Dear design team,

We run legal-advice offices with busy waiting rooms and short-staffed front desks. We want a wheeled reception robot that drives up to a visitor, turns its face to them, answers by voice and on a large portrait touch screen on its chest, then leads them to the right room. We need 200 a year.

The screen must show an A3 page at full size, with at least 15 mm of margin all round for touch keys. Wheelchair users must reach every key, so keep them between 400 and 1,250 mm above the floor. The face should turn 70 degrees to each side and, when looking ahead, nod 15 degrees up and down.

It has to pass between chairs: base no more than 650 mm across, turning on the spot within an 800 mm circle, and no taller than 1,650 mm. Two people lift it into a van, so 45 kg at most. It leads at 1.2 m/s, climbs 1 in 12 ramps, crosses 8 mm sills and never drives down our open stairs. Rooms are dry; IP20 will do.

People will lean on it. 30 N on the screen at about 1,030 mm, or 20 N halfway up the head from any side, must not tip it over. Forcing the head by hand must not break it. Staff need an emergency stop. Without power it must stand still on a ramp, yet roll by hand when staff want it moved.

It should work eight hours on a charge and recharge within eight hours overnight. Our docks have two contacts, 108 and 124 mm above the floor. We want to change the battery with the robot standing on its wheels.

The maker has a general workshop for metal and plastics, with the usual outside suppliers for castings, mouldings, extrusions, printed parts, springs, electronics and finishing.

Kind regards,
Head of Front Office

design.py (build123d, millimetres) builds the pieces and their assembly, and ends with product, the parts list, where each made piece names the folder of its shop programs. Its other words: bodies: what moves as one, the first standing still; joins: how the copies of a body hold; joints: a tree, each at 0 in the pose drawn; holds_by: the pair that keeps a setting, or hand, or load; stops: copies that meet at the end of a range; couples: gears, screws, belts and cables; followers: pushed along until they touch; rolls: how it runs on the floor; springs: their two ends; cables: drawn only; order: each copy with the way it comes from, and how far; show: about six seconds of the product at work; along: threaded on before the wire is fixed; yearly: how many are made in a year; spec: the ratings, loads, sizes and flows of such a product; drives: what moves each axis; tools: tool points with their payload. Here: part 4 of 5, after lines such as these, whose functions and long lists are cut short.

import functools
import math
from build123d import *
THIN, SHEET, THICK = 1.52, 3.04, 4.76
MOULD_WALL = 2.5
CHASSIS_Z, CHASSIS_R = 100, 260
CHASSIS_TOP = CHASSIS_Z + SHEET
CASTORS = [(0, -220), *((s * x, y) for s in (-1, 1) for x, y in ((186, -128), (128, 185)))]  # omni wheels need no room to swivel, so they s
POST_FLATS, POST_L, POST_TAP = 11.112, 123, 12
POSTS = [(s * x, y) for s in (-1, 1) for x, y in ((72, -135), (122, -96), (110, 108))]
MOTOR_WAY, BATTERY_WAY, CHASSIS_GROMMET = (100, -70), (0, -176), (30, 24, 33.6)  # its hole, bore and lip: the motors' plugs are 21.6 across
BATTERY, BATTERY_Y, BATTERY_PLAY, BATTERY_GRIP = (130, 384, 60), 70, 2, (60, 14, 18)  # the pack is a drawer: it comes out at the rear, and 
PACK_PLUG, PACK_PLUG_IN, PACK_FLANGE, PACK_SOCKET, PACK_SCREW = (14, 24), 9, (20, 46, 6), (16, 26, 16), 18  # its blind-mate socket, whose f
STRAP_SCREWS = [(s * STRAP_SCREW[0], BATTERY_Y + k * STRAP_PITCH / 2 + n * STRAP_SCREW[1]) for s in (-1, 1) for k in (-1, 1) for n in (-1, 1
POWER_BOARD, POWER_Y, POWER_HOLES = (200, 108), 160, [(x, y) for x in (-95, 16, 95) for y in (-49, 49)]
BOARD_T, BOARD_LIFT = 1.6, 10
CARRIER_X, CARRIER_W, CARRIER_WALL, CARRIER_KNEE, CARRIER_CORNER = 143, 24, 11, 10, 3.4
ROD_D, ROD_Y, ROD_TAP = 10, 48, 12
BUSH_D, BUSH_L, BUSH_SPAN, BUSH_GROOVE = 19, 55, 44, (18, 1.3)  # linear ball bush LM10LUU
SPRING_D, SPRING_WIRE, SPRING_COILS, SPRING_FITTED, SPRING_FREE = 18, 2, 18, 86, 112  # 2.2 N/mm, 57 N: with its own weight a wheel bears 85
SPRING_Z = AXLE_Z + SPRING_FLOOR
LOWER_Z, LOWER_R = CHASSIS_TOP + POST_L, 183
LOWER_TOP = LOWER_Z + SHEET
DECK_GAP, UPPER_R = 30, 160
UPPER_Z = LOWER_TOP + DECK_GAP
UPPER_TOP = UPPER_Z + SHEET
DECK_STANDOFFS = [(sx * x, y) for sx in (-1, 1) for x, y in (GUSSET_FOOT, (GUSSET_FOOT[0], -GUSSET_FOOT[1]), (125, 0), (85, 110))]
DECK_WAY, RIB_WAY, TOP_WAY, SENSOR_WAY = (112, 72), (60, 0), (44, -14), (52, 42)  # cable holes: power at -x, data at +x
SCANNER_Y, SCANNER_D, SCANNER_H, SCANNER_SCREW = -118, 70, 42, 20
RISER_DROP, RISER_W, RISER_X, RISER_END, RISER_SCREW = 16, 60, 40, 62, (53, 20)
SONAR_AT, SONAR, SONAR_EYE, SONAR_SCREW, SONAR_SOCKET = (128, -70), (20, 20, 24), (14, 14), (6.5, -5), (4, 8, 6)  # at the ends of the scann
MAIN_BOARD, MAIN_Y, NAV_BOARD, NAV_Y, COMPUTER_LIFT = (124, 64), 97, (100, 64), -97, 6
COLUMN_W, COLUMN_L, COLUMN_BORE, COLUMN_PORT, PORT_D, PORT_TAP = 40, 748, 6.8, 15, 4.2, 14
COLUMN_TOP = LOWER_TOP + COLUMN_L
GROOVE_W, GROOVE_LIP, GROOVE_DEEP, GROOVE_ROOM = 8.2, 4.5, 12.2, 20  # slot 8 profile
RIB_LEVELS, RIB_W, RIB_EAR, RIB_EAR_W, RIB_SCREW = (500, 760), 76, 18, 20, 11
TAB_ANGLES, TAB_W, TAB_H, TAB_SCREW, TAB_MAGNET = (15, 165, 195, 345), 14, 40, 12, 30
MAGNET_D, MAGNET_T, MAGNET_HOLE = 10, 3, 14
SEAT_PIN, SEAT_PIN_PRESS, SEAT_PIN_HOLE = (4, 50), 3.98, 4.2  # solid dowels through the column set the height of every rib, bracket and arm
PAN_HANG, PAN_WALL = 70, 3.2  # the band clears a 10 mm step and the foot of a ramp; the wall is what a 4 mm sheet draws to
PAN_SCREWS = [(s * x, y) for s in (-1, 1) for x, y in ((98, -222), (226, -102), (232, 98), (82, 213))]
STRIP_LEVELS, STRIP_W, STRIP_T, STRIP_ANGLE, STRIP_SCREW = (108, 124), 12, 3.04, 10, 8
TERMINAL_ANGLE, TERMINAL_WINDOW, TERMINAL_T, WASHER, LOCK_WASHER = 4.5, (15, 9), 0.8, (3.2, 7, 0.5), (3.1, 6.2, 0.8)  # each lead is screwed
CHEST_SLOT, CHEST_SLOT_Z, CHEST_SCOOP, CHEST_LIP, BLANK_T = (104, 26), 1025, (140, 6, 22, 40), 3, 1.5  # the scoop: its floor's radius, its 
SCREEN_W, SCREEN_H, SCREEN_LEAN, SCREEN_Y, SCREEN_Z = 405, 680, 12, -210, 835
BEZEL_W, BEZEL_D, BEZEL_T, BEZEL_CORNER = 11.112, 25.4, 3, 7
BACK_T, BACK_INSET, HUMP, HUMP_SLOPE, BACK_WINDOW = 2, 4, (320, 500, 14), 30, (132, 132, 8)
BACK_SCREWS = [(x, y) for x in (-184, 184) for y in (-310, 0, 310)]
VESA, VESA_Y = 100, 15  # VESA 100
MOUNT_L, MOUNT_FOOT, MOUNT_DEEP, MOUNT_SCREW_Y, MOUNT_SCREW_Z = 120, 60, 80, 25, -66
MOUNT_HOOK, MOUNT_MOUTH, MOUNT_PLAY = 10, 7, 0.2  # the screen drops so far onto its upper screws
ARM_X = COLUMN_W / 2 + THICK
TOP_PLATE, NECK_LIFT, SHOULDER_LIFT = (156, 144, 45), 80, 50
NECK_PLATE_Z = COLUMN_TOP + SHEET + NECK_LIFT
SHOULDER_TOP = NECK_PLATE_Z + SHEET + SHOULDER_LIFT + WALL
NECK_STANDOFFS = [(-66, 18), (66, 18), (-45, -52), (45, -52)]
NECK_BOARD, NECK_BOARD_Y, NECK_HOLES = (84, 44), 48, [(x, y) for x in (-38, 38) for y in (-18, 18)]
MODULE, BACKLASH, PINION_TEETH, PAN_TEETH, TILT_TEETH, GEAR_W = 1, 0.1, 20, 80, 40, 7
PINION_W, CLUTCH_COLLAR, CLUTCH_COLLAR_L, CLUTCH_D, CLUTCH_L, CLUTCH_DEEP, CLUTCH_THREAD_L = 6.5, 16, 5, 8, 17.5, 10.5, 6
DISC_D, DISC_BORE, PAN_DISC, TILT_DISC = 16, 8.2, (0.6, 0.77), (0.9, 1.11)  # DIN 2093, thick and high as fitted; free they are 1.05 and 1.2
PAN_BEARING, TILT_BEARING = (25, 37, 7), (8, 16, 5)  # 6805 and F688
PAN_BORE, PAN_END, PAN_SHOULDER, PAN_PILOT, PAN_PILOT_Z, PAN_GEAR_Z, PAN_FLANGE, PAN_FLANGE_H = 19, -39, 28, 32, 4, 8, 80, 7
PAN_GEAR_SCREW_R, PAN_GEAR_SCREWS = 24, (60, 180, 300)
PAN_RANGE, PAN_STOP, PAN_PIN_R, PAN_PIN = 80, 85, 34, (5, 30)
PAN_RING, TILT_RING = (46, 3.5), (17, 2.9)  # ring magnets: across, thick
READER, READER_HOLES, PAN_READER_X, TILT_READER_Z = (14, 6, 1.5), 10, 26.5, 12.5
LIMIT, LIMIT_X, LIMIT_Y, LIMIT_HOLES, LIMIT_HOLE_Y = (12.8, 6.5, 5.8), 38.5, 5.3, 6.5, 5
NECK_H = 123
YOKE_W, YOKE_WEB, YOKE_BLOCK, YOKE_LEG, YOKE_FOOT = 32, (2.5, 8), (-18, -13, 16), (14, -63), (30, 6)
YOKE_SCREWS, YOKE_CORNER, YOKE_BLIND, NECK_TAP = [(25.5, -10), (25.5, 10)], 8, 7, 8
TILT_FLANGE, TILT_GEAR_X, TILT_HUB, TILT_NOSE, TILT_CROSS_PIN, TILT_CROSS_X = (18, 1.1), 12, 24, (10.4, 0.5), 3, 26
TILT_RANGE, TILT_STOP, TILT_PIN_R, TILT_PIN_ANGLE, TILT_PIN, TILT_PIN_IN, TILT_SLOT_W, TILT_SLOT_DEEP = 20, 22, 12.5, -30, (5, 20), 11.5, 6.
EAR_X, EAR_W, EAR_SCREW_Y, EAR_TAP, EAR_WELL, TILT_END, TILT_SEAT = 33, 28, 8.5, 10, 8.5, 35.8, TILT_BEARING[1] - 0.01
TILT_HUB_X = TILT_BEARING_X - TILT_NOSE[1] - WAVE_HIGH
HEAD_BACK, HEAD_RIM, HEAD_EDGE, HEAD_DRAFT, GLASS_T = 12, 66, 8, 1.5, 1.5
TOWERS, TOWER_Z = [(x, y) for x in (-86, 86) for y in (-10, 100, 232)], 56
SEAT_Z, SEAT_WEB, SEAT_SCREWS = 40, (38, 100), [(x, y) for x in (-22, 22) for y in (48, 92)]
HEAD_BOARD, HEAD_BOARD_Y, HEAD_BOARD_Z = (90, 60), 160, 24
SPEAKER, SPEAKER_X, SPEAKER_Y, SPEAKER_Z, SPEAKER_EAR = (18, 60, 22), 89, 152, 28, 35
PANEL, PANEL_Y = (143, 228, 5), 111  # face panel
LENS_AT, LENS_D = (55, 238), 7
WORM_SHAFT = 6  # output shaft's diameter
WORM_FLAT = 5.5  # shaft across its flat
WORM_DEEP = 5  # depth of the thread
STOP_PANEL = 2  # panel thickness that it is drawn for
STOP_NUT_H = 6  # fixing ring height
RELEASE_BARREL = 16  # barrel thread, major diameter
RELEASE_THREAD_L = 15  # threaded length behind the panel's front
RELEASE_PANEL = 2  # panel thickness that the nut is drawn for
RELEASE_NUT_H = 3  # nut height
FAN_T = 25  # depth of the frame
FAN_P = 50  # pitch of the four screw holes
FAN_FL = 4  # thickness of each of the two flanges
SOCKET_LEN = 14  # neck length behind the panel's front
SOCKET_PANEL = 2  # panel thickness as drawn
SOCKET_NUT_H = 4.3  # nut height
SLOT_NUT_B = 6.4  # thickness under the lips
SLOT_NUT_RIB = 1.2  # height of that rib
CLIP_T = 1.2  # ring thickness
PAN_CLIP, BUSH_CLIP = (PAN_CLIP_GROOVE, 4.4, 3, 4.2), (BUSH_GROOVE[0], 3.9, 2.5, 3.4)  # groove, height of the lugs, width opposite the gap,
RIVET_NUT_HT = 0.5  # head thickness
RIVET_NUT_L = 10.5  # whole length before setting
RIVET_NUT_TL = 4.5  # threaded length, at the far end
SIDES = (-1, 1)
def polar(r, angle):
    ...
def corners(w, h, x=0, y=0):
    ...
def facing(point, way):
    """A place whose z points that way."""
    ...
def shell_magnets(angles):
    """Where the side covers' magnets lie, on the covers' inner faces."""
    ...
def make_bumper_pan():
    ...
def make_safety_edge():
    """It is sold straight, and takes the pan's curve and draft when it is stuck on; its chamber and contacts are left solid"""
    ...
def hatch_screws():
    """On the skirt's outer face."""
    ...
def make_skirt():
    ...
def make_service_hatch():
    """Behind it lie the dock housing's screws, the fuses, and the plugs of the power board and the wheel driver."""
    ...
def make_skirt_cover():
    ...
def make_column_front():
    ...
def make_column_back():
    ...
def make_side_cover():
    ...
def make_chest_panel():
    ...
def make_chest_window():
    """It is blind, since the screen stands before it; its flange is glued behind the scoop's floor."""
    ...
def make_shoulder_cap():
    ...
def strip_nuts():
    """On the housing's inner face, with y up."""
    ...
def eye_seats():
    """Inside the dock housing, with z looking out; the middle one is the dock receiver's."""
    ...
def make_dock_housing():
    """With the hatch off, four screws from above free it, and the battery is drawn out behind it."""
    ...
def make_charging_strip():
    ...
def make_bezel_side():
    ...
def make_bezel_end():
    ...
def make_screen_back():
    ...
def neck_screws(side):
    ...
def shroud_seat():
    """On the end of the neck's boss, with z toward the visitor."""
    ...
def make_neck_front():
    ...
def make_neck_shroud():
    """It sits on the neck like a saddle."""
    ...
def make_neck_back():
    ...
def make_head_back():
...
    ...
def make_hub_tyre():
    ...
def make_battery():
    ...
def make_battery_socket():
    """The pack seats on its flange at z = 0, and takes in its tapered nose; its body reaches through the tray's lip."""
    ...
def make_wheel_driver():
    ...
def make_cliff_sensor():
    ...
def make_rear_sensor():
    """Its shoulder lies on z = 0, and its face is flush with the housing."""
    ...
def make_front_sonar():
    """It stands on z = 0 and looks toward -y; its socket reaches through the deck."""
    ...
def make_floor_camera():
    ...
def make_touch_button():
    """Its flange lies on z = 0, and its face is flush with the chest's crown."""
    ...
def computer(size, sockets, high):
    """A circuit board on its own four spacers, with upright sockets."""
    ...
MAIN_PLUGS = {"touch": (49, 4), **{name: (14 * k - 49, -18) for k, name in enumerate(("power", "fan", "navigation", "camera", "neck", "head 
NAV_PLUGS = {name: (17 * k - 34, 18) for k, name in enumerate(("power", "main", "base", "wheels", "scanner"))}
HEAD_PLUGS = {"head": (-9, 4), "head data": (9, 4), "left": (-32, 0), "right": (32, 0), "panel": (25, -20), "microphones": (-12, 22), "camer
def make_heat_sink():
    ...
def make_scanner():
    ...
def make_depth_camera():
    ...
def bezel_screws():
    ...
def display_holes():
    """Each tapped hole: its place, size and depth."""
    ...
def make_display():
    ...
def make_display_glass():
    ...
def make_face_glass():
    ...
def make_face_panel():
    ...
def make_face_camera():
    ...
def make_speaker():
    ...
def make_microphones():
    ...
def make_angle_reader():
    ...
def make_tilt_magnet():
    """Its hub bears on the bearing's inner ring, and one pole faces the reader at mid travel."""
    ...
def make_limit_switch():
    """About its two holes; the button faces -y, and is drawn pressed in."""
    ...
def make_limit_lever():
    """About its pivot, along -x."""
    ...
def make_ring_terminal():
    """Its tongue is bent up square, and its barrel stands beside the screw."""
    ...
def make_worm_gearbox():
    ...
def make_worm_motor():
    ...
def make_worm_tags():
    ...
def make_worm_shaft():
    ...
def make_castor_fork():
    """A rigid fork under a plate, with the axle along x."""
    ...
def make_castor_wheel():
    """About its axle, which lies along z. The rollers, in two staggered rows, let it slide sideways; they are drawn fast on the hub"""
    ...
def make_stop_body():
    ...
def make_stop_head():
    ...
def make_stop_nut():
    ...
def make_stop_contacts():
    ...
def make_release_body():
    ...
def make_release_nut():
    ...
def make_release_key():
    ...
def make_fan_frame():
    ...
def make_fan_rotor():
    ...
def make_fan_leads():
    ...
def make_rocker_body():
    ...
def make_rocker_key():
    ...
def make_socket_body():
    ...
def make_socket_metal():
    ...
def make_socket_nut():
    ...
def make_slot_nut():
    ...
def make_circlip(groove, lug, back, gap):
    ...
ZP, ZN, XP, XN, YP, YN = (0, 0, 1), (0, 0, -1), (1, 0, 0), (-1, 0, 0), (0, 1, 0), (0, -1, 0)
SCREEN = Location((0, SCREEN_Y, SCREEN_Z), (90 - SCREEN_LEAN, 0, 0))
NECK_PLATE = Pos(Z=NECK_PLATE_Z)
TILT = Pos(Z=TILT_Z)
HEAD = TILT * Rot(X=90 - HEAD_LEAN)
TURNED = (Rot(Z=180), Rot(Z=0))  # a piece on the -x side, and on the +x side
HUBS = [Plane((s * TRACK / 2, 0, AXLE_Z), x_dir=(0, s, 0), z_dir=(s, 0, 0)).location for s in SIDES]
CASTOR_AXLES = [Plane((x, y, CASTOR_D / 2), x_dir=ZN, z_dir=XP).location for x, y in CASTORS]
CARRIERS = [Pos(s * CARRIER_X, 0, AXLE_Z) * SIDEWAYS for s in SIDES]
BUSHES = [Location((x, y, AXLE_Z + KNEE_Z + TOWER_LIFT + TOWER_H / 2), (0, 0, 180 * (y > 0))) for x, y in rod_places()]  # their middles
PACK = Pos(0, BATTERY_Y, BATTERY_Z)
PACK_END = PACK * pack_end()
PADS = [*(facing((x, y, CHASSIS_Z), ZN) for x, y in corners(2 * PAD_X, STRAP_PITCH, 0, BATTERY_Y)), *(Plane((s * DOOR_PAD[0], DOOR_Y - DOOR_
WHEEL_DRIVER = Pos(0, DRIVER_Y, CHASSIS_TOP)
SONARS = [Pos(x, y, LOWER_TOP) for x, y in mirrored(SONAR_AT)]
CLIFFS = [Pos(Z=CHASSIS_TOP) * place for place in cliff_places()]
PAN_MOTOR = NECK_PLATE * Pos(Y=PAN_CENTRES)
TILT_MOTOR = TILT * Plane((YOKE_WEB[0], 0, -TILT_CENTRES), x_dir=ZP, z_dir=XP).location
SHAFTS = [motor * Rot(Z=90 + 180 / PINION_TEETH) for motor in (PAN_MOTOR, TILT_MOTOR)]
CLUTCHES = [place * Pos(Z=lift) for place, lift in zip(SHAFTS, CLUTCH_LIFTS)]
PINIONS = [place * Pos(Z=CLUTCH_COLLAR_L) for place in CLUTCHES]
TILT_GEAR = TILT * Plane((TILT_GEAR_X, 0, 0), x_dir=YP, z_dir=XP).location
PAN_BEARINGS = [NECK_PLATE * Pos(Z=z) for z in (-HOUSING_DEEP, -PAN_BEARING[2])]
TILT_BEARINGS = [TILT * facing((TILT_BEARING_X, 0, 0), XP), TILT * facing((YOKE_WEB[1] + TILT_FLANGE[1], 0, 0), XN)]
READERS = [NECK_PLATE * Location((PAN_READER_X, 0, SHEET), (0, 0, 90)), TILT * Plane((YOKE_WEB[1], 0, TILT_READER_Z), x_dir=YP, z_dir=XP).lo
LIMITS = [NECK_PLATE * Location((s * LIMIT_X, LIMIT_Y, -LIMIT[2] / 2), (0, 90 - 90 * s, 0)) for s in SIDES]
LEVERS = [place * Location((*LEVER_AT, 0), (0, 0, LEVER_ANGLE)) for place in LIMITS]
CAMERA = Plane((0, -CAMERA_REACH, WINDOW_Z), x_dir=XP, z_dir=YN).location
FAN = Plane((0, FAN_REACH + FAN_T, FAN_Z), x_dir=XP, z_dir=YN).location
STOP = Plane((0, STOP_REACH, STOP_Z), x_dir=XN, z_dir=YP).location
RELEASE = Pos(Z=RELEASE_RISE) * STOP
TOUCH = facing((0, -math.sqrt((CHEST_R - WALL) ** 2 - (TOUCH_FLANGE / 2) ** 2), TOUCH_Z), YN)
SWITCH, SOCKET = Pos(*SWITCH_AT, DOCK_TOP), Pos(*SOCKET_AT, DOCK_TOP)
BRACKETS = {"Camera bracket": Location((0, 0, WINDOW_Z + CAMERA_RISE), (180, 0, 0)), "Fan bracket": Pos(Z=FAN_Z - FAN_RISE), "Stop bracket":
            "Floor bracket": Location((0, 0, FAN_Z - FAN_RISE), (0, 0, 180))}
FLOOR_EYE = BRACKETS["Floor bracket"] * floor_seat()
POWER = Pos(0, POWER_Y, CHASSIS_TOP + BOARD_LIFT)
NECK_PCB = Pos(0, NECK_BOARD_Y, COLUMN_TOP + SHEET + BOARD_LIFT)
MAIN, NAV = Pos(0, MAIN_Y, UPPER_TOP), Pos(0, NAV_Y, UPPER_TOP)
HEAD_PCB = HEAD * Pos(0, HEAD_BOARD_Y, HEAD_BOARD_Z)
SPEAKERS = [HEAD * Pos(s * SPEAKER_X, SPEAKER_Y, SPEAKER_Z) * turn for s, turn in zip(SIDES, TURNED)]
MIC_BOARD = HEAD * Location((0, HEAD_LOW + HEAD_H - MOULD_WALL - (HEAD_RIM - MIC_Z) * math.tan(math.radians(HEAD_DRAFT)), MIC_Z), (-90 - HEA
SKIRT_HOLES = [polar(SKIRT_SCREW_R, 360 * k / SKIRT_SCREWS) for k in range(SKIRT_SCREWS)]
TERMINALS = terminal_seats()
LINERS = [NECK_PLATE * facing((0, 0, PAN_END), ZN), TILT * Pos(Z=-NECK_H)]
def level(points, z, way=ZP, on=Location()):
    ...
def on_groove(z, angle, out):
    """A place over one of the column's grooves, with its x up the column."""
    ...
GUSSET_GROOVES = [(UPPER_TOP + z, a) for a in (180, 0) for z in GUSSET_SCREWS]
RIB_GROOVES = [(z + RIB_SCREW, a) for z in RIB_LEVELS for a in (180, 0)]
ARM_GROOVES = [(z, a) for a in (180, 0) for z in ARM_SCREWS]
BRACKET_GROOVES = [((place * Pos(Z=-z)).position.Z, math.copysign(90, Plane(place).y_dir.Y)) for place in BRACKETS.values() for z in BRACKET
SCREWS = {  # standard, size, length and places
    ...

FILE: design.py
    "Cap screw": ("ISO7380", 4, 10, level(NECK_STANDOFFS, SHOULDER_TOP)),
    "Bezel screw": ("ISO10642", 3, 8, [SCREEN * place for place in bezel_screws()]),
    "Screen back screw": ("ISO7380", 3, 6, level(BACK_SCREWS, -BEZEL_D - BACK_T, ZN, SCREEN)),
    "VESA screw": ("ISO7380", 4, 10, level(corners(VESA, VESA, 0, VESA_Y), -BEZEL_D - SHEET, ZN, SCREEN)),
    "Mount screw": ("ISO7380", 5, 10, [facing((s * (ARM_X + MOUNT_PLAY + SHEET), *on_screen(VESA_Y + k * MOUNT_SCREW_Y, MOUNT_SCREW_Z)), (s, 0, 0)) for s in SIDES for k in SIDES]),
    "Housing screw": ("ISO10642", 3, 10, level(housing_screws(), SHEET, on=NECK_PLATE)),
    "Pan motor screw": ("ISO10642", 3, 6, level(motor_screws(), SHEET, on=PAN_MOTOR)),
    "Reader screw": ("ISO4762", 2, 4, [p for place in READERS for p in level(mirrored((READER_HOLES / 2, 0)), READER[2], on=place)]),
    "Limit screw": ("ISO4762", 2, 8, level(limit_screws(), -LIMIT[2], ZN, NECK_PLATE)),
    "Gear screw": ("ISO10642", 3, 12, level([polar(PAN_GEAR_SCREW_R, a) for a in PAN_GEAR_SCREWS], PAN_GEAR_Z, ZN, NECK_PLATE)),
    "Yoke screw": ("ISO4762", 4, 12, level(YOKE_SCREWS, YOKE_FOOT[1] - NECK_H, on=TILT)),
    "Tilt motor screw": ("ISO10642", 3, 10, [TILT * place for place in yoke_motor_screws()]),
    "Neck screw": ("ISO7380", 3, 8, [TILT * place for s in SIDES for place in neck_screws(s)]),
    "Shroud screw": ("TAPPING", 2.9, 9.5, [TILT * shroud_seat() * Pos(Z=MOULD_WALL)]),
    "Ear screw": ("ISO7380", 4, 10, [HEAD * facing((s * (EAR_X + SHEET), k * EAR_SCREW_Y, 0), (s, 0, 0)) for s in SIDES for k in SIDES]),
    "Seat screw": ("ISO7380", 3, 6, level(SEAT_SCREWS, SEAT_Z - SHEET - MOULD_WALL, ZN, HEAD)),
    "Head board screw": ("TAPPING", 2.9, 9.5, level(corners(HEAD_BOARD[0] - 8, HEAD_BOARD[1] - 8), BOARD_T, on=HEAD_PCB)),
    "Speaker screw": ("TAPPING", 2.9, 9.5, level(corners(2 * SPEAKER_X, 2 * SPEAKER_EAR, 0, SPEAKER_Y), SPEAKER_Z + 2, on=HEAD)),
    "Head screw": ("TAPPING", 2.9, 9.5, level(TOWERS, TOWER_Z - MOULD_WALL, ZN, HEAD)),
}
STANDOFFS = {  # size, length, stud and places
    "Bumper standoff": (4, PAN_HANG, 8, level(PAN_SCREWS, CHASSIS_Z, ZN)),
    "Board standoff": (3, BOARD_LIFT, 6, level(POWER_HOLES, -BOARD_LIFT, on=POWER) + level(NECK_HOLES, -BOARD_LIFT, on=NECK_PCB)),
    "Deck standoff": (5, DECK_GAP, 0, level(DECK_STANDOFFS, LOWER_TOP)),
    "Neck standoff": (4, NECK_LIFT, 8, level(NECK_STANDOFFS, COLUMN_TOP + SHEET)),
    "Cap standoff": (4, SHOULDER_LIFT, 8, level(NECK_STANDOFFS, SHEET, on=NECK_PLATE)),
}
CLINCH_NUTS = {  # size, and the places on each copy that they are pressed into
    "Castor nut": (5, {"Chassis plate-1": level(castor_screws(), CHASSIS_TOP)}),
    "Chassis nut": (4, {"Chassis plate-1": level(PAN_SCREWS + STRAP_SCREWS, CHASSIS_TOP)}),
    "Deck nut": (4, {"Lower deck-1": level(SKIRT_HOLES, LOWER_Z, ZN), "Column plate-1": level(NECK_STANDOFFS, COLUMN_TOP, ZN)}),
    "Arm nut": (5, {f"Screen arm-{n}": [facing((s * COLUMN_W / 2, *on_screen(VESA_Y + k * MOUNT_SCREW_Y, MOUNT_SCREW_Z)), (-s, 0, 0)) for k in SIDES] for n, s in enumerate(SIDES, 1)}),
    "Tab nut": (3, {**{f"Shell rib-{n}": [Pos(Z=z) * place for place in rib_nuts()] for n, z in enumerate(RIB_LEVELS, 1)},
                    **{f"Flare bracket-{n}": [flare_seat(a) * facing((0, 0, -THIN), ZN)] for n, a in enumerate(TAB_ANGLES, 1)}}),
}


def copies(piece, *places):
    return [place * piece for place in places]


def screws(name):
    return copies(make_screw(*SCREWS[name][:3]), *SCREWS[name][3])


def standoffs(name):
    return copies(make_standoff(*STANDOFFS[name][:3]), *STANDOFFS[name][3])


def clinch_nuts(name):
    d, plates = CLINCH_NUTS[name]
    return copies(make_clinch_nut(d), *(place for places in plates.values() for place in places))


if __name__ == "__main__":
    assembly = Compound(children=[
        Pos(Z=CHASSIS_Z) * make_chassis_plate(),  # Chassis plate-1
        *copies(make_castor_fork(), *level(CASTORS, CHASSIS_Z)),  # Castor fork
        *copies(make_castor_wheel(), *CASTOR_AXLES),  # Castor wheel
        *copies(make_post(), *level(POSTS, CHASSIS_TOP)),  # Post
        *copies(make_guide_rod(), *level(rod_places(), CHASSIS_TOP)),  # Guide rod
        *copies(make_wheel_carrier(), *CARRIERS),  # Wheel carrier
        *copies(make_linear_bush(), *[place * Pos(Z=-BUSH_L / 2) for place in BUSHES]),  # Linear bush
        *copies(make_circlip(*BUSH_CLIP), *[place * Pos(Z=s * (BUSH_SPAN - CLIP_T - 0.2) / 2 - CLIP_T / 2) for place in BUSHES for s in SIDES]),  # Bush circlip
        *copies(make_axle_cap(), *CARRIERS),  # Axle cap
        *copies(make_spring(), *level(mirrored((CARRIER_X, 0)), SPRING_Z)),  # Spring
        *copies(make_spring_guide(), *level(mirrored((CARRIER_X, 0)), SPRING_Z + SPRING_FITTED)),  # Spring guide
        *copies(make_hub_axle(), *HUBS),  # Hub motor stator
        *copies(make_hub_rotor(), *HUBS),  # Hub motor rotor
        *copies(make_hub_tyre(), *HUBS),  # Hub motor tyre
        PACK * make_battery_tray(),  # Battery tray-1
        PACK * make_battery(),  # Battery-1
        PACK_END * make_battery_socket(),  # Battery socket-1
        *copies(make_battery_pad(), *PADS),  # Battery pad
        WHEEL_DRIVER * make_wheel_driver(),  # Wheel driver-1
        *copies(make_cliff_sensor(), *CLIFFS),  # Cliff sensor
        POWER * make_power_board(),  # Power board-1
        Location() * make_dock_housing(),  # Dock housing-1
        *copies(make_charging_strip(), *[Pos(Z=z - STRIP_LEVELS[0]) for z in STRIP_LEVELS]),  # Charging strip
        *copies(make_nut(3, 5.5, 2.4), *strip_nuts()),  # Strip nut
        *copies(make_ring_terminal(), *TERMINALS),  # Ring terminal
        *copies(ring(*WASHER), *[place * Pos(Z=TERMINAL_T) for place in TERMINALS]),  # Terminal washer
        *copies(make_lock_washer(), *[place * Pos(Z=TERMINAL_T + WASHER[2]) for place in TERMINALS]),  # Lock washer
        *copies(make_rear_sensor(), *eye_seats()[::2]),  # Rear sonar
        eye_seats()[1] * make_rear_sensor(),  # Dock receiver-1
        SWITCH * make_rocker_body(),  # Main switch body-1
        SWITCH * make_rocker_key(),  # Main switch rocker-1
        SOCKET * make_socket_body(),  # Charge socket body-1
        SOCKET * make_socket_metal(),  # Charge socket contacts-1
        SOCKET * make_socket_nut(),  # Charge socket nut-1
        Pos(Z=LOWER_Z) * make_lower_deck(),  # Lower deck-1
        Pos(0, SCANNER_Y, LOWER_Z) * make_scanner_riser(),  # Scanner riser-1
        Pos(0, SCANNER_Y, LOWER_Z - RISER_DROP) * make_scanner(),  # Laser scanner-1
        *copies(make_front_sonar(), *SONARS),  # Front sonar
        Pos(Z=UPPER_Z) * make_upper_deck(),  # Upper deck-1
        Pos(Z=LOWER_TOP) * make_column(),  # Column-1
        *copies(make_slot_nut(), *[on_groove(z, a, -GROOVE_LIP) for z, a in GUSSET_GROOVES + RIB_GROOVES + ARM_GROOVES + BRACKET_GROOVES]),  # Slot nut
        *copies(make_dowel(*SEAT_PIN), *[place * Pos(Z=-SEAT_PIN[1] / 2) for place in seat_pins()]),  # Seat pin
        *copies(make_gusset(), *[Pos(Z=UPPER_TOP) * turn for turn in TURNED]),  # Gusset
        *copies(make_shell_rib(), *[Pos(Z=z) for z in RIB_LEVELS]),  # Shell rib
        *copies(make_flare_bracket(), *[Location((0, 0, UPPER_TOP), (0, 0, a)) for a in TAB_ANGLES]),  # Flare bracket
        *copies(make_grommet(SHEET), *level(mirrored(DECK_WAY), LOWER_Z), *level(mirrored(DECK_WAY), UPPER_Z), *level(mirrored(TOP_WAY), COLUMN_TOP), Pos(*SENSOR_WAY, NECK_PLATE_Z)),  # Deck grommet
        *copies(make_grommet(SHEET, CHASSIS_GROMMET), *level([*mirrored(MOTOR_WAY), BATTERY_WAY], CHASSIS_Z)),  # Chassis grommet
        *copies(make_grommet(THIN), *[place for z in RIB_LEVELS for place in level(mirrored(RIB_WAY), z)]),  # Rib grommet
        MAIN * computer(MAIN_BOARD, MAIN_PLUGS.values(), COMPUTER_LIFT),  # Main computer-1
        MAIN * Pos(0, 8, COMPUTER_LIFT + BOARD_T) * make_heat_sink(),  # Main computer sink-1
        NAV * computer(NAV_BOARD, NAV_PLUGS.values(), COMPUTER_LIFT),  # Navigation computer-1
        NAV * Pos(0, -8, COMPUTER_LIFT + BOARD_T) * make_heat_sink(),  # Navigation computer sink-1
        BRACKETS["Camera bracket"] * make_camera_bracket(),  # Camera bracket-1
        CAMERA * make_depth_camera(),  # Depth camera-1
        BRACKETS["Floor bracket"] * make_floor_bracket(),  # Floor bracket-1
        FLOOR_EYE * make_floor_camera(),  # Floor camera-1
        BRACKETS["Fan bracket"] * make_fan_bracket(),  # Fan bracket-1
        FAN * make_fan_frame(),  # Fan frame-1
        FAN * make_fan_rotor(),  # Fan rotor-1
        FAN * make_fan_leads(),  # Fan leads-1
        *copies(make_nut(4, 7, 3.2, 1.8), *level(corners(FAN_P, FAN_P), FAN_T - FAN_FL, ZN, FAN)),  # Fan nut
        BRACKETS["Stop bracket"] * make_stop_bracket(),  # Stop bracket-1
        STOP * make_stop_body(),  # Stop button body-1
        STOP * make_stop_head(),  # Stop button head-1
        STOP * Pos(Z=STOP_PANEL - SHEET) * make_stop_nut(),  # Stop button nut-1
        STOP * make_stop_contacts(),  # Stop button contacts-1
        RELEASE * make_release_body(),  # Release button body-1
        RELEASE * make_release_key(),  # Release button key-1
        RELEASE * Pos(Z=RELEASE_PANEL - SHEET) * make_release_nut(),  # Release button nut-1
        *copies(make_screen_arm(), *[Plane((x, 0, 0), x_dir=YP, z_dir=XP).location for x in (-ARM_X, COLUMN_W / 2)]),  # Screen arm
        *copies(make_screen_mount(), *[SCREEN * Pos(Y=VESA_Y) * turn for turn in TURNED]),  # Screen mount
        SCREEN * make_display(),  # Display-1
        SCREEN * make_display_glass(),  # Display glass-1
        *copies(make_bezel_side(), *[SCREEN * Location((s * SCREEN_W / 2, 0, 0), (0, 0, -90 * s)) for s in SIDES]),  # Bezel side
        *copies(make_bezel_end(), *[SCREEN * turn * Pos(Y=SCREEN_H / 2) for turn in TURNED]),  # Bezel end
        SCREEN * Location((0, 0, -BEZEL_D), (0, 180, 0)) * make_screen_back(),  # Screen back-1
        Location() * make_bumper_pan(),  # Bumper pan-1
        Location() * make_safety_edge(),  # Safety edge-1
        Location() * make_skirt(),  # Skirt-1
        *copies(make_skirt_cover(), *TURNED),  # Skirt cover
        *copies(make_rivet_nut(), *hatch_screws()),  # Rivet nut
        Location() * make_service_hatch(),  # Service hatch-1
        Location() * make_column_front(),  # Column front-1
        Location() * make_column_back(),  # Column back-1
        Location() * make_chest_panel(),  # Chest panel-1
        Pos(Z=CHEST_SLOT_Z) * make_chest_window(),  # Chest window-1
        TOUCH * make_touch_button(),  # Touch button-1
        *copies(make_side_cover(), *TURNED),  # Side cover
        *copies(make_dowel(MAGNET_D, MAGNET_T), *[place * Pos(Z=-MAGNET_T) for place in shell_magnets(TAB_ANGLES)]),  # Magnet
        Location() * make_shoulder_cap(),  # Shoulder cap-1
        Pos(Z=COLUMN_TOP) * make_column_plate(),  # Column plate-1
        NECK_PCB * make_neck_board(),  # Neck board-1
        NECK_PLATE * make_neck_plate(),  # Neck plate-1
        NECK_PLATE * make_pan_housing(),  # Pan housing-1
        *copies(make_outer_ring(*PAN_BEARING), *PAN_BEARINGS),  # Pan bearing outer
        *copies(make_inner_ring(*PAN_BEARING), *PAN_BEARINGS),  # Pan bearing inner
        PAN_BEARINGS[0] * Pos(Z=PAN_BEARING[2]) * make_pan_spacer(),  # Pan spacer-1
        PAN_BEARINGS[0] * Pos(Z=PAN_BEARING[2]) * make_pan_sleeve(),  # Pan sleeve-1
        NECK_PLATE * make_pan_shaft(),  # Pan shaft-1
        *copies(make_pan_liner(), *LINERS),  # Pan liner
        PAN_BEARINGS[0] * Pos(Z=-CLIP_T) * make_circlip(*PAN_CLIP),  # Pan circlip-1
        NECK_PLATE * Pos(Z=PAN_GEAR_Z) * make_pan_gear(),  # Pan gear-1
        NECK_PLATE * Pos(0, -PAN_PIN_R, PAN_GEAR_Z + GEAR_W + PAN_FLANGE_H - PAN_PIN[1]) * make_dowel(*PAN_PIN),  # Pan stop pin-1
        NECK_PLATE * Pos(Z=PAN_GEAR_Z - PAN_RING[1]) * ring(PAN_PILOT + 0.04, *PAN_RING),  # Pan ring magnet-1
        *copies(make_angle_reader(), *READERS),  # Angle sensor
        *copies(make_limit_switch(), *LIMITS),  # Limit switch
        *copies(make_limit_lever(), *LEVERS),  # Limit lever
        PAN_MOTOR * make_worm_gearbox(),  # Pan motor gearbox-1
        PAN_MOTOR * make_worm_motor(),  # Pan motor can-1
        PAN_MOTOR * make_worm_tags(),  # Pan motor tags-1
        SHAFTS[0] * make_worm_shaft(),  # Pan motor shaft-1
        *copies(make_clutch_hub(), *CLUTCHES),  # Clutch hub
        *copies(make_set_screw(), *[place * facing((WORM_FLAT - WORM_SHAFT / 2 + 5, 0, CLUTCH_COLLAR_L / 2), XP) for place in CLUTCHES]),  # Set screw
        *copies(make_pinion(), *PINIONS),  # Pinion
        PINIONS[0] * Pos(Z=PINION_W) * make_disc_spring(*PAN_DISC),  # Pan disc spring-1
        PINIONS[1] * Pos(Z=PINION_W) * make_disc_spring(*TILT_DISC),  # Tilt disc spring-1
        *copies(make_nut(CLUTCH_D, 13, 4), *[place * Pos(Z=PINION_W + high) for place, (_, high) in zip(PINIONS, (PAN_DISC, TILT_DISC))]),  # Clutch nut
        TILT * make_neck_yoke(),  # Neck yoke-1
        TILT_MOTOR * make_worm_gearbox(),  # Tilt motor gearbox-1
        TILT_MOTOR * make_worm_motor(),  # Tilt motor can-1
        TILT_MOTOR * make_worm_tags(),  # Tilt motor tags-1
        SHAFTS[1] * make_worm_shaft(),  # Tilt motor shaft-1
        *copies(make_outer_ring(*TILT_BEARING, TILT_FLANGE), *TILT_BEARINGS),  # Tilt bearing outer
        *copies(make_inner_ring(*TILT_BEARING), *TILT_BEARINGS),  # Tilt bearing inner
        TILT * make_tilt_shaft(),  # Tilt shaft-1
        TILT * Plane((TILT_HUB_X, 0, 0), x_dir=YP, z_dir=XN).location * make_tilt_hub(),  # Tilt hub-1
        TILT_BEARINGS[0] * Pos(Z=-TILT_NOSE[1]) * ring(TILT_BEARING[0] + 0.1, *TILT_NOSE),  # Tilt shim-1
        TILT * facing((TILT_HUB_X, 0, 0), XP) * make_wave_washer(),  # Wave washer-1
        TILT_GEAR * Pos(Z=-TILT_RING[1]) * make_tilt_magnet(),  # Tilt ring magnet-1
        TILT_GEAR * make_tilt_gear(),  # Tilt gear-1
        *copies(make_spring_pin(TILT_CROSS_PIN, TILT_HUB), *[TILT * facing((s * TILT_CROSS_X, 0, 0), YP) for s in SIDES]),  # Spring pin
        TILT * facing((YOKE_WEB[1] - TILT_PIN_IN, *polar(TILT_PIN_R, TILT_PIN_ANGLE)), XP) * make_dowel(*TILT_PIN),  # Tilt stop pin-1
        TILT * make_neck_front(),  # Neck front-1
        TILT * make_neck_back(),  # Neck back-1
        TILT * make_neck_shroud(),  # Neck shroud-1
        HEAD * make_head_seat(),  # Head seat-1
        HEAD * make_head_back(),  # Head back-1
        HEAD * make_head_frame(),  # Head frame-1
        HEAD * Pos(Z=HEAD_RIM + MOULD_WALL) * make_face_glass(),  # Face glass-1
        HEAD * Pos(0, PANEL_Y, HEAD_RIM + MOULD_WALL) * make_face_panel(),  # Face panel-1
        HEAD * Pos(*LENS_AT, HEAD_RIM) * make_face_camera(),  # Face camera-1
        HEAD_PCB * computer(HEAD_BOARD, HEAD_PLUGS.values(), 0),  # Head board-1
        *copies(make_speaker(), *SPEAKERS),  # Speaker

        MIC_BOARD * make_microphones(),  # Microphone ring-1
        *clinch_nuts("Castor nut"),  # Castor nut
        *clinch_nuts("Chassis nut"),  # Chassis nut
        *clinch_nuts("Deck nut"),  # Deck nut
        *clinch_nuts("Arm nut"),  # Arm nut
        *clinch_nuts("Tab nut"),  # Tab nut
        *standoffs("Bumper standoff"),  # Bumper standoff
        *standoffs("Board standoff"),  # Board standoff
        *standoffs("Deck standoff"),  # Deck standoff
        *standoffs("Neck standoff"),  # Neck standoff
        *standoffs("Cap standoff"),  # Cap standoff
        *screws("Castor screw"),  # Castor screw
        *screws("Post screw"),  # Post screw
        *screws("Rod screw"),  # Rod screw
        *screws("Guide screw"),  # Guide screw
        *screws("Axle screw"),  # Axle screw
        *screws("Cliff screw"),  # Cliff screw
        *screws("Strap screw"),  # Strap screw
        *screws("Socket screw"),  # Socket screw
        *screws("Driver screw"),  # Driver screw
        *screws("Board screw"),  # Board screw
        *screws("Strip screw"),  # Strip screw
        *screws("Terminal screw"),  # Terminal screw
        *screws("Dock screw"),  # Dock screw
        *screws("Sonar screw"),  # Sonar screw
        *screws("Scanner screw"),  # Scanner screw
        *screws("Riser screw"),  # Riser screw
        *screws("Column screw"),  # Column screw
        *screws("Deck screw"),  # Deck screw
        *screws("Gusset screw"),  # Gusset screw
        *screws("Rib screw"),  # Rib screw
        *screws("Bracket screw"),  # Bracket screw
        *screws("Arm screw"),  # Arm screw
        *screws("Computer screw"),  # Computer screw
        *screws("Flare screw"),  # Flare screw
        *screws("Camera screw"),  # Camera screw
        *screws("Fan screw"),  # Fan screw
        *screws("Skirt screw"),  # Skirt screw
        *screws("Hatch screw"),  # Hatch screw
        *screws("Bumper screw"),  # Bumper screw
        *screws("Shell screw"),  # Shell screw
        *screws("Cap screw"),  # Cap screw
        *screws("Bezel screw"),  # Bezel screw
        *screws("Screen back screw"),  # Screen back screw
        *screws("VESA screw"),  # VESA screw
        *screws("Mount screw"),  # Mount screw
        *screws("Housing screw"),  # Housing screw
        *screws("Pan motor screw"),  # Pan motor screw
        *screws("Reader screw"),  # Reader screw
        *screws("Limit screw"),  # Limit screw
        *screws("Gear screw"),  # Gear screw
        *screws("Yoke screw"),  # Yoke screw
        *screws("Tilt motor screw"),  # Tilt motor screw
        *screws("Neck screw"),  # Neck screw
        *screws("Shroud screw"),  # Shroud screw
        *screws("Ear screw"),  # Ear screw
        *screws("Seat screw"),  # Seat screw
        *screws("Head board screw"),  # Head board screw
        *screws("Speaker screw"),  # Speaker screw
        *screws("Head screw"),  # Head screw
    ])


# The product

SILVER, GREY, BLACK = "#b6b8bb paint", "#67696c paint", "black paint"
STEEL, ALU_SHEET, ALU = "steel DC01", "aluminium 5052-H32", "aluminium 6061-T6"
MADE = {  # material and finish
    "Chassis plate": ("mild steel S235", "zinc steel"), "Post": (ALU, "aluminium"), "Wheel carrier": (ALU, "aluminium"), "Axle cap": (ALU, "aluminium"),
    "Spring": ("spring steel", "blackened steel"), "Spring guide": ("acetal (POM)", "white plastic"),
    "Battery tray": (STEEL, "zinc steel"), "Battery pad": ("foam", "black foam"), "Power board": ("FR4", "green plastic"),
    "Dock housing": ("PA12", "#3b3b3d plastic"), "Charging strip": ("brass C260", "nickel"), "Lower deck": (ALU_SHEET, BLACK), "Scanner riser": (STEEL, "zinc steel"), "Upper deck": (ALU_SHEET, BLACK),
    "Column": ("aluminium 6063-T6", "aluminium"), "Gusset": (ALU_SHEET, "aluminium"), "Shell rib": (STEEL, "zinc steel"), "Flare bracket": (STEEL, "zinc steel"),
    "Camera bracket": (ALU_SHEET, BLACK), "Floor bracket": (ALU_SHEET, BLACK), "Fan bracket": (ALU_SHEET, BLACK), "Stop bracket": (ALU_SHEET, "yellow paint"), "Screen arm": (ALU_SHEET, BLACK), "Screen mount": (ALU_SHEET, BLACK),
    "Bezel side": ("aluminium 6063-T6", BLACK), "Bezel end": ("aluminium 6063-T6", BLACK), "Screen back": ("ABS", "#1c1c1e plastic"),
    "Bumper pan": ("ABS", "#3b3b3d plastic"), "Skirt": ("ABS", SILVER), "Skirt cover": ("ABS", GREY), "Service hatch": ("ABS", SILVER), "Column front": ("ABS", SILVER), "Column back": ("ABS", SILVER), "Chest panel": ("ABS", GREY),
    "Chest window": ("PA12", "#0c0c0e plastic"), "Side cover": ("ABS", GREY), "Shoulder cap": ("ABS", GREY), "Column plate": (ALU_SHEET, "aluminium"), "Neck board": ("FR4", "green plastic"), "Neck plate": (ALU_SHEET, "aluminium"),
    "Pan housing": (ALU, "aluminium"), "Pan spacer": (ALU, "aluminium"), "Pan shaft": (ALU, "aluminium"), "Pan gear": ("acetal (POM)", "white plastic"), "Pinion": ("stainless steel 303", "stainless steel"),
    "Pan sleeve": (ALU, "aluminium"), "Pan liner": ("acetal (POM)", "white plastic"), "Clutch hub": ("brass C360", "brass"), "Tilt hub": (ALU, "aluminium"),
    "Neck yoke": (ALU, "aluminium"), "Tilt shaft": ("stainless steel 303", "stainless steel"), "Tilt gear": ("brass C360", "brass"), "Neck front": ("PA12", GREY), "Neck back": ("PA12", GREY),
    "Neck shroud": ("PA12", GREY), "Head seat": (ALU_SHEET, BLACK), "Head back": ("ABS", GREY), "Head frame": ("ABS", "#1c1c1e plastic"),
}


def bought(name, material, finish, grams, threads=(), **more):
    return {"bought": name, "material": material, "finish": finish, "grams": grams, **({"threads": list(threads)} if threads else {}), **more}


def thread(d, start, end, male=False, pitch=None):
    return {"male": male, "d": d, "pitch": pitch or {3: 0.5, 4: 0.7, 5: 0.8}[d], "from": list(start), "to": list(end)}


def standoff_entry(d, length, stud):
    deep = min(2.4 * d, length - 1.5)
    grams = round((0.866 * STANDOFF_FLATS[d] ** 2 * length - 0.6 * d * d * deep) * 0.0085, 1)
    return bought(f"{'male-female ' * bool(stud)}hexagon standoff M{d} x {length}, brass", "brass", "black paint" if d == 5 else "nickel", grams,
                  [thread(d, (0, 0, length), (0, 0, length - deep)), thread(d, (0, 0, 0), (0, 0, -stud if stud else deep), bool(stud))])


def worm_motor(axis, name):
    return {f"{axis} motor gearbox": bought(name, "zinc alloy", "zinc alloy", 95, [thread(3, (x, y, 0), (x, y, -WORM_DEEP)) for x, y in motor_screws()]),
            f"{axis} motor can": bought(name, "nickel steel", "nickel", 52), f"{axis} motor tags": bought(name, "brass", "brass", 0.22), f"{axis} motor shaft": bought(name, "steel", "steel", 8.6)}


CASTOR = "omni wheel castor 80 x 26 in a rigid fork, plate 52 x 50, two rows of polyurethane rollers, 40 kg"
HUB_MOTOR = "brushless hub motor 160 mm, 24 V 150 W, 3.5 N m, with two sealed bearings, Hall sensors, a 1024 line encoder and a spring-applied brake of 3 N m"
ROCKER = "round rocker switch, hole 20, on-off, 10 A 250 V"
BARREL = "DC barrel socket, panel 5.5 x 2.5, M12, 36 V 5 A"
AXIAL_FAN = "axial fan 60 x 60 x 25, 12 V, 38 m3/h"
STOP_BUTTON = "emergency stop button 22 mm, 30 mm head, twist release, 2 NC"
PUSH_BUTTON = "panel push button 16 mm, momentary, flush, 3 A"
MICROSWITCH = "ultra-subminiature microswitch 12.8 mm with lever, 3 A"
DISPLAY = "capacitive touch display module 27 inch, 399 x 674 outside, 1920 x 1080, 12 V 28 W, VESA 100"
MAIN_COMPUTER = "single-board computer, 8 cores 2.4 GHz, 4 GB, wireless, 12 V 10 W, with heat sink"
NAV_COMPUTER = "single-board navigation computer with inertial sensor and CAN, 5 V 6 W, with heat sink"
BOUGHT = {
    "Castor fork": bought(CASTOR, "zinc steel", "zinc steel", 130), "Castor wheel": bought(CASTOR, "polyurethane on a polyamide hub", "dark grey rubber", 115),
    "Hub motor stator": bought(HUB_MOTOR, "steel", "steel", 1250), "Hub motor rotor": bought(HUB_MOTOR, "aluminium", BLACK, 900), "Hub motor tyre": bought(HUB_MOTOR, "rubber", "black rubber", 300),
    "Guide rod": bought("hardened and ground shaft 10 h6 x 123, 60 HRC, both ends tapped M5", "hardened steel, 60 HRC", "ground steel", 72,
                        [thread(5, (0, 0, 0), (0, 0, ROD_TAP)), thread(5, (0, 0, POST_L), (0, 0, POST_L - ROD_TAP))]),
    "Linear bush": bought("linear ball bush 10 x 19 x 55, long, 588 N", "bearing steel", "ground steel", 62),
    "Bush circlip": bought("shaft circlip DIN 471 19 x 1.2, groove 18 x 1.3", "spring steel", "blackened spring steel", 1.2, flexible=True),
    "Battery": bought("LiFePO4 battery pack 8S, 25.6 V 22 Ah 563 Wh, with 40 A protection board, thermistor, SMBus gauge and blind-mate plug", "cells in a plastic case", "#2466c4 plastic", 5500),
    "Battery socket": bought("blind-mate battery socket with floating contacts, 2 x 45 A and 3 signals, two M3 brass inserts", "pbt, glass-filled", "black plastic", 24,
                             [thread(3, (0, s * PACK_SCREW, PACK_FLANGE[2]), (0, s * PACK_SCREW, 0)) for s in SIDES]),
    "Wheel driver": bought("two-channel servo driver for hub motors, 20 to 48 V, 15 A and 30 A peak a channel, CAN, with a stop input, a low-speed output, two brake outputs and a 24 V input that lifts both brakes while it is off", "aluminium", BLACK, 420),
    "Cliff sensor": bought("infrared floor sensor, narrow beam, switches at 130 mm, 5 V", "abs", "black plastic", 4),
    "Rear sonar": bought("ultrasonic distance sensor 14 mm, 30 to 1000 mm, pulse output, 5 V", "abs", "black plastic", 5),
    "Front sonar": bought("ultrasonic distance sensor 20 x 20 x 24, 30 to 2500 mm, pulse output, 5 V", "abs", "black plastic", 12, [thread(3, (x, y, 0), (x, y, 6)) for x, y in mirrored(SONAR_SCREW)]),
    "Safety edge": bought("pressure-sensitive safety edge 10 x 55 x 1620, self-adhesive, 8k2 end resistor, switches at 20 N and 2 mm", "EPDM sponge rubber", "#3b3b3d rubber", 430),
    "Floor camera": bought("time-of-flight floor and obstacle sensor, field 100 x 60 degrees, 2 m, 30 Hz, warning and stop outputs, 5 V 2 W", "aluminium", "#141416 plastic", 45),
    "Touch button": bought("capacitive touch button 40 mm with light ring, 5 V", "pc", "#14242a plastic", 14),
    "Dock receiver": bought("infrared receiver for a dock's beacon, 14 mm, 38 kHz, 5 V", "pc", "#1c0c0c plastic", 3),
    "Ring terminal": bought("ring terminal M3, 1.5 mm2, bent 90 degrees", "copper", "tin", 0.6), "Strip nut": {"bought": "ISO4032 M3"},
    "Terminal washer": {"bought": "ISO7089 M3"}, "Lock washer": bought("spring lock washer M3, DIN 127 B, 3.1 x 6.2 x 0.8", "spring steel, zinc-plated", "zinc steel", 0.11),
    "Main switch body": bought(ROCKER, "pa6", "black plastic", 4.1), "Main switch rocker": bought(ROCKER, "pa6", "black plastic", 1.6),
    "Charge socket body": bought(BARREL, "pa6, glass-filled", "black plastic", 2.01, [thread(12, (0, 0, -SOCKET_LEN), (0, 0, 0), True, 1)]),
    "Charge socket contacts": bought(BARREL, "brass, nickel-plated", "nickel", 0.55),
    "Charge socket nut": bought(BARREL, "brass, nickel-plated", "nickel", 2.07, [thread(12, (0, 0, -SOCKET_PANEL - SOCKET_NUT_H), (0, 0, -SOCKET_PANEL), pitch=1)]),
    "Laser scanner": bought("laser scanner 360 degrees, 25 m, 5 V 2 W", "pc", "black plastic", 190, [thread(3, (x, y, 0), (x, y, 6)) for x, y in corners(2 * SCANNER_SCREW, 2 * SCANNER_SCREW)]),
    "Slot nut": bought("T-slot nut for profile, slot 8, M5, drop-in with ball, steel", "steel", "zinc steel", 14.3, [thread(5, (0, 0, SLOT_NUT_RIB), (0, 0, -SLOT_NUT_B))]),
    "Deck grommet": bought("narrow rubber grommet, hole 20, bore 15, 3 mm panel", "rubber", "black rubber", 2.2),
    "Chassis grommet": bought("narrow rubber grommet, hole 30, bore 24, 3 mm panel", "rubber", "black rubber", 4.4),
    "Rib grommet": bought("narrow rubber grommet, hole 20, bore 15, 1.5 mm panel", "rubber", "black rubber", 1.9),
    "Main computer": bought(MAIN_COMPUTER, "FR4", "green plastic", 110), "Main computer sink": bought(MAIN_COMPUTER, "aluminium", BLACK, 30),
    "Navigation computer": bought(NAV_COMPUTER, "FR4", "green plastic", 85), "Navigation computer sink": bought(NAV_COMPUTER, "aluminium", BLACK, 30),
    "Depth camera": bought("time-of-flight depth camera, round 38 mm, field 110 x 90 degrees, USB, 5 V 2 W", "aluminium", "#141416 plastic", 55),
    "Fan frame": bought(AXIAL_FAN, "pbt, glass-filled", "black plastic", 37.7), "Fan rotor": bought(AXIAL_FAN, "pbt, glass-filled", "dark grey plastic", 26), "Fan leads": bought(AXIAL_FAN, "copper wire in pvc", "red plastic", 0.17),
    "Stop button body": bought(STOP_BUTTON, "pa6", "black plastic", 14, [thread(22, (0, 0, -13), (0, 0, -0.5), True, 1.5)]), "Stop button head": bought(STOP_BUTTON, "pa6", "red plastic", 9),
    "Stop button nut": bought(STOP_BUTTON, "pa6", "grey plastic", 4, [thread(22, (0, 0, -STOP_PANEL - STOP_NUT_H), (0, 0, -STOP_PANEL), pitch=1.5)]),
    "Stop button contacts": bought(STOP_BUTTON, "pa6", "grey plastic", 28),
    "Release button body": bought(PUSH_BUTTON, "stainless steel 304", "stainless steel", 13.7, [thread(RELEASE_BARREL, (0, 0, 0), (0, 0, -RELEASE_THREAD_L), True, 1)]),
    "Release button key": bought(PUSH_BUTTON, "stainless steel 304", "stainless steel", 2.3),
    "Release button nut": bought(PUSH_BUTTON, "nickel brass", "nickel", 2.4, [thread(RELEASE_BARREL, (0, 0, -RELEASE_PANEL), (0, 0, -RELEASE_PANEL - RELEASE_NUT_H), pitch=1)]),
    "Display": bought(DISPLAY, "steel", "#2a2a2c paint", 3000, [thread(d, place.position, (place * Pos(Z=-deep)).position) for place, d, deep in display_holes()]),
    "Display glass": bought(DISPLAY, "glass", "#f6f8fa plastic", 1330),
    "Magnet": {"bought": "MAGNET 10x3"}, "Pan bearing outer": {"bought": "BEARING 6805"}, "Pan bearing inner": {"bought": "BEARING 6805"},
    "Tilt bearing outer": bought("flanged ball bearing F688ZZ, 8 x 16 x 5", "bearing steel", "steel", 3), "Tilt bearing inner": bought("flanged ball bearing F688ZZ, 8 x 16 x 5", "bearing steel", "steel", 1.4),
    "Pan circlip": bought("shaft circlip DIN 471 25 x 1.2, groove 23.9 x 1.3", "spring steel", "blackened spring steel", 1.9, flexible=True),
    "Pan stop pin": bought("hardened dowel pin 5 m6 x 30, steel, ISO 8734", "hardened steel, 60 HRC", "ground steel", 4.6),
    "Tilt stop pin": bought("hardened dowel pin 5 m6 x 20, steel, ISO 8734", "hardened steel, 60 HRC", "ground steel", 3.1),
    "Spring pin": bought("spring pin ISO 8752 3 x 24", "spring steel", "blackened steel", 0.8), "Seat pin": {"bought": "ISO2338 4x50"},
    "Tilt shim": bought("shim ring 8.1 x 10.4 x 0.5", "steel", "steel", 0.13),
    "Wave washer": bought("wave spring washer 8 x 14 x 0.15, for 8 mm shaft, 25 N", "spring steel", "bright steel", 0.119, flexible=True),
    "Pan disc spring": bought("disc spring 16 x 8.2 x 0.6, DIN 2093 series B, drawn pressed to 350 N", "spring steel 51CrV4", "phosphated, dark grey", 0.7),
    "Tilt disc spring": bought("disc spring 16 x 8.2 x 0.9, DIN 2093 series A, drawn pressed to 560 N", "spring steel 51CrV4", "phosphated, dark grey", 1.05),
    "Rivet nut": bought("blind rivet nut M4, reduced head, sheet 0.5-3, steel", "zinc steel", "zinc steel", 1.1, [thread(4, (0, 0, RIVET_NUT_HT - RIVET_NUT_L + RIVET_NUT_TL), (0, 0, RIVET_NUT_HT - RIVET_NUT_L))]),
    "Pan ring magnet": bought("encoder ring magnet 32 x 46 x 3.5, two poles, N45", "sintered NdFeB", "dark grey", 22), "Tilt ring magnet": bought("encoder ring magnet 8 x 17 x 2.9, two poles, N45, on a hub", "sintered NdFeB", "dark grey", 3.3),
    "Angle sensor": bought("off-axis magnetic angle sensor board, absolute 12 bit, with two limit outputs, 5 V", "FR4", "green plastic", 0.5),
    "Limit switch": bought(MICROSWITCH, "pbt", "black plastic", 0.6), "Limit lever": bought(MICROSWITCH, "stainless steel", "stainless steel", 0.13),
    "Set screw": {"bought": "ISO4026 M3x5"}, "Clutch nut": {"bought": "ISO4035 M8x1"}, "Fan nut": {"bought": "ISO10511 M4"},
    **{name: {"bought": f"CLINCH M{d}"} for name, (d, _) in CLINCH_NUTS.items()},
    **worm_motor("Pan", "self-locking worm gear motor 24 V, 0.28 N m at 48 rpm, 46 x 32, shaft 6 mm"), **worm_motor("Tilt", "self-locking worm gear motor 24 V, 1 N m at 10 rpm, 46 x 32, shaft 6 mm"),
    "Face glass": bought("tempered cover glass 204 x 291 x 1.5, black border, with touch sensor", "glass", "#050506 plastic", 220),
    "Face panel": bought("LCD panel 10.1 inch, 1200 x 1920, 3 W", "glass and steel", "steel", 190), "Face camera": bought("camera module 12 MP, USB, 5 V 1 W", "FR4", "#14141c plastic", 6),
    "Head board": bought("display driver board with USB hub and stereo amplifier, 12 V 3 W", "FR4", "green plastic", 45),
    "Speaker": bought("box loudspeaker 60 x 22 x 18, 4 ohm 5 W", "abs", "black plastic", 24), "Microphone ring": bought("six-microphone ring board with gasket, USB, 5 V", "FR4", "black plastic", 8),
    **{name: standoff_entry(*entry[:3]) for name, entry in STANDOFFS.items()},
    **{name: {"bought": f"{standard} {'M' * (standard != 'TAPPING')}{d}x{length}"} for name, (standard, d, length, _) in SCREWS.items()},
}


def named(piece, *numbers):
    return [f"{piece}-{k}" for k in numbers]


def first(count):
    return range(1, count + 1)


def put(names, way=ZP, travel=60):
    return {"put": [name if name.startswith("@") or name.rpartition("-")[2].isdigit() else f"{name}-1" for name in ([names] if isinstance(names, str) else names)], "from": list(way), "travel": travel}


def group(name, start, *steps):
    return {"group": name, "steps": [{"put": put(start)["put"]}, *steps]}


def drive(name, numbers=None, travel=None):
    """The steps that put in these screws or standoffs, one for each direction."""
    entry, ways = {**SCREWS, **STANDOFFS}[name], {}
    for k in numbers or first(len(entry[3])):
        ways.setdefault(tuple(round(v, 4) + 0.0 for v in Plane(entry[3][k - 1]).z_dir), []).append(f"{name}-{k}")
    return [put(names, way, travel or entry[2] + 6) for way, names in ways.items()]


def pressed_nuts():
    """Each clinch nut: its copy, the copy that it sits in, and the way that it comes from."""
    return [(f"{name}-{k}", plate, tuple(round(v, 4) + 0.0 for v in Plane(place).z_dir)) for name, (_, plates) in CLINCH_NUTS.items()
            for k, (plate, place) in enumerate(((plate, place) for plate, places in plates.items() for place in places), 1)]


def press_nuts(plate):
    ways = {}
    for name, host, way in pressed_nuts():
        if host == plate:
            ways.setdefault(way, []).append(name)
    return [put(names, way, 6) for way, names in ways.items()]


def with_nuts(plate, way=ZP, travel=60):
    """The plate gets its nuts on the bench, and then goes in."""
    return [group(plate.lower(), plate, *press_nuts(plate)), put(f"@{plate.lower()}", way, travel)]


def clutch(k, axis, way):
    return [put(f"Clutch hub-{k}", way), put(f"Set screw-{k}", Plane(CLUTCHES[k - 1]).x_dir), put(f"Pinion-{k}", way), put(f"{axis} disc spring", way), put(f"Clutch nut-{k}", way)]


def unit(k, *pieces):
    return [f"{piece}-{k}" for piece in pieces]


def motor_parts(axis):
    return [f"{axis} motor {part}-1" for part in ("gearbox", "can", "tags", "shaft")]


FACE, BEHIND_FACE = tuple(Plane(HEAD).z_dir), tuple(-Plane(HEAD).z_dir)
SCREEN_UP, BEHIND_SCREEN = Plane(SCREEN).y_dir, tuple(-Plane(SCREEN).z_dir)
WHEELS = ((1, "right", XN), (2, "left", XP))  # as the robot has them
COVER_MAGNETS = {1: range(4, 10), 2: (1, 2, 3, 10, 11, 12)}
ORDER = [
    {"put": ["Chassis plate-1"]}, *press_nuts("Chassis plate-1"),
    put(named("Post", *first(6))), *drive("Post screw", first(6)), put(named("Chassis grommet", 1, 2, 3)), put(named("Battery pad", *first(4)), ZN), put(named("Cliff sensor", *first(6))), *drive("Cliff screw"),
    *(put(unit(k, "Castor fork", "Castor wheel"), ZN) for k in first(5)), *drive("Castor screw", travel=110),
    group("tray", "Battery tray", put("Battery socket", YP), *drive("Socket screw")), put("@tray", ZN, 120), *drive("Strap screw"),
    *(step for k, side, way in WHEELS for step in (
        group(f"{side} carrier", f"Wheel carrier-{k}", put(named("Linear bush", 2 * k - 1, 2 * k)), put(named("Bush circlip", 4 * k - 2, 4 * k), ZP, 12), put(named("Bush circlip", 4 * k - 3, 4 * k - 1), ZN, 12),
              put(named("Guide rod", 2 * k - 1, 2 * k), ZP, POST_L)),
        put(f"@{side} carrier", ZP, 170))),
    *drive("Rod screw", first(4)),
    *(step for k in (1, 2) for step in (put(unit(k, "Hub motor stator", "Hub motor rotor", "Hub motor tyre"), ZN, 170), put(f"Axle cap-{k}", ZN, 90), *drive("Axle screw", (2 * k - 1, 2 * k), 90))),
    put(named("Spring", 1, 2), ZP, 170),
    # driver and board are plugged from above, while the base is open
    put("Wheel driver", ZP, 170), *drive("Driver screw"), *drive("Board standoff", first(6), 170), put("Power board", ZP, 170), *drive("Board screw", first(6), 170),
    group("deck", "Lower deck", *press_nuts("Lower deck-1"), group("scanner", "Scanner riser", put("Laser scanner"), *drive("Scanner screw")), put("@scanner", ZN), *drive("Riser screw"), put(named("Deck grommet", 1, 2)),
          put("Column"), *drive("Column screw", first(4)), put(named("Deck standoff", *first(8))), *drive("Deck screw", first(8)),
          put(named("Front sonar", 1, 2)), *drive("Sonar screw"), put(named("Spring guide", 1, 2), ZN), *drive("Guide screw")),
    put("@deck", ZP, 170), *drive("Post screw", range(7, 13)), *drive("Rod screw", range(5, 9)),
    put("Upper deck", ZP, COLUMN_L), put(named("Deck grommet", 3, 4)), put(named("Slot nut", *first(22)), ZP, COLUMN_L), put("Gusset-1", XN, 160), put("Gusset-2", XP, 160),
    *drive("Deck screw", range(9, 17)), *drive("Gusset screw"),
    put(["Main computer", "Main computer sink"]), put(["Navigation computer", "Navigation computer sink"]), *drive("Computer screw"),
    put(named("Seat pin", 1, 2), YP), *with_nuts("Shell rib-1", ZP, 520), put(named("Seat pin", 3, 4, 5), YP), *with_nuts("Shell rib-2", ZP, 260), put("Seat pin-6", XP), *drive("Rib screw"), put(named("Rib grommet", *first(4))),
    group("camera", "Camera bracket", put("Depth camera", YN), *drive("Camera screw", (1, 2))), put("@camera", YN, 160), put("Floor bracket", YN, 160),
    group("stop", "Stop bracket", put(["Stop button body", "Stop button head"], YP), put("Stop button nut", YN, 90), put("Stop button contacts", YN, 90),
          put(["Release button body", "Release button key"], YP), put("Release button nut", YN)),
    put("@stop", YP, 160), *drive("Bracket screw", (1, 2, 5, 6, 7, 8)), put("Floor camera", Plane(FLOOR_EYE).z_dir), *drive("Camera screw", (3, 4)),
    group("fan", "Fan bracket", put(["Fan frame", "Fan rotor", "Fan leads"], YP), *drive("Fan screw"),
          *({"put": named("Fan nut", *pair), "path": [[0, 6, 0], [30 * s, 0, 0]]} for s, pair in zip(SIDES, ((1, 2), (3, 4))))), put("@fan", YP, 160), *drive("Bracket screw", (3, 4)),
    *with_nuts("Column plate-1"), *drive("Column screw", range(5, 9)), put(named("Deck grommet", 5, 6)), *drive("Board standoff", range(7, 11)), put("Neck board"), *drive("Board screw", range(7, 11)), *drive("Neck standoff"),
    group("neck", "Pan housing", put(unit(1, "Pan bearing outer", "Pan bearing inner")), put("Pan spacer"), put("Pan sleeve"), put(unit(2, "Pan bearing outer", "Pan bearing inner")), put("Neck plate"), *drive("Housing screw"), put("Deck grommet-7"),
          put(motor_parts("Pan"), ZN), *drive("Pan motor screw"), *(put(unit(k, "Limit switch", "Limit lever"), ZN) for k in (1, 2)), *drive("Limit screw"), put("Angle sensor-1"), *drive("Reader screw", (1, 2)),
          *clutch(1, "Pan", ZP),
          group("spindle", "Pan shaft", put("Pan gear", ZN), *drive("Gear screw"), put("Pan ring magnet", ZN), put("Pan stop pin"), put("Pan liner-1", ZN), put("Pan liner-2"), put("Neck yoke"), *drive("Yoke screw")),
          put("@spindle"), put("Pan circlip", ZN, 20),
          put(motor_parts("Tilt"), XN, 100), *drive("Tilt motor screw"), put(unit(1, "Tilt bearing outer", "Tilt bearing inner"), XN), put(unit(2, "Tilt bearing outer", "Tilt bearing inner"), XP),
          put("Tilt stop pin", XP), put("Angle sensor-2", XP), *drive("Reader screw", (3, 4)), *clutch(2, "Tilt", XP),
          group("tilt shaft", "Tilt shaft", put("Tilt gear", XP), put("Spring pin-2", YP), put("Tilt ring magnet", XN)), put("@tilt shaft", XP, 120),
          put("Tilt shim", XN), put("Wave washer", XN), put("Tilt hub", XN), put("Spring pin-1", YP)),
    put("@neck", ZP, 80), *drive("Cap standoff"), put("Neck front", YN, 120), put("Neck back", YP, 120), *drive("Neck screw"),
    group("skirt", "Skirt", *(put(f"Rivet nut-{k}", Plane(place).z_dir, 15) for k, place in enumerate(hatch_screws(), 1))), put("@skirt", ZP, 1200), *drive("Skirt screw"),
    put("Skirt cover-1", XN, 160), put("Skirt cover-2", XP, 160), *(step for k in first(4) for step in with_nuts(f"Flare bracket-{k}")), *drive("Flare screw"),
    *(step for k, side, way in WHEELS for step in (group(f"{side} screen arm", f"Screen arm-{k}", *press_nuts(f"Screen arm-{k}")), {"put": [f"@{side} screen arm"], "path": [[8 * v for v in way], [0, -160, 0]]})),
    *drive("Arm screw"),
    group("front", "Column front", put("Chest panel", YP, 120), put("Chest window", YP, 120), put("Touch button", YP, 120)), put("@front", YN, 300),
    {"put": ["Column back-1"], "path": [[0, 0, 3], [0, 300, 0]]}, *drive("Shell screw"),
    *(step for k, side, way in WHEELS for step in (group(f"{side} cover", f"Side cover-{k}", put(named("Magnet", *COVER_MAGNETS[k]), [-v for v in way], 120)), put(f"@{side} cover", way, 220))),
    put("Shoulder cap", ZP, 200), *drive("Cap screw"), put("Neck shroud", YN), *drive("Shroud screw"),
    group("head", "Head back", put("Head seat", FACE, 90), *drive("Seat screw"), put("Head board", FACE), *drive("Head board screw"), put(named("Speaker", 1, 2), FACE), *drive("Speaker screw"),
          put("Microphone ring", FACE)),
    # the head goes on open; its two leads, which were laid through the neck before the covers, are plugged from the front, and the face closes it
    put("@head", FACE, 320), *drive("Ear screw", travel=80),
    group("face", "Head frame", put("Face glass", FACE), put("Face panel", BEHIND_FACE), put("Face camera", BEHIND_FACE)), put("@face", FACE), *drive("Head screw", travel=80),
    group("screen", ["Display", "Display glass"], put("Bezel side-1", XN), put("Bezel side-2", XP), put("Bezel end-1", -SCREEN_UP), put("Bezel end-2", SCREEN_UP), *drive("Bezel screw"),
          put("Screen back", BEHIND_SCREEN), *drive("Screen back screw"), put(named("Screen mount", 1, 2), BEHIND_SCREEN), *drive("VESA screw")),
    *drive("Mount screw", (2, 4)), {"put": ["@screen"], "path": [list(SCREEN_UP * MOUNT_HOOK), list(Plane(SCREEN).z_dir * 200)]}, *drive("Mount screw", (1, 3)),
    *drive("Bumper standoff"), group("bumper", "Bumper pan", put("Safety edge", ZN)), put("@bumper", ZN, 100), *drive("Bumper screw"),
    # the robot stands on its wheels from here on; the dock housing's four plugs and the edge's lie at the board's rear, behind the hatch
    group("pack", "Battery", put(named("Battery pad", 5, 6), YP)), put("@pack", YP, BATTERY[1] + 40),
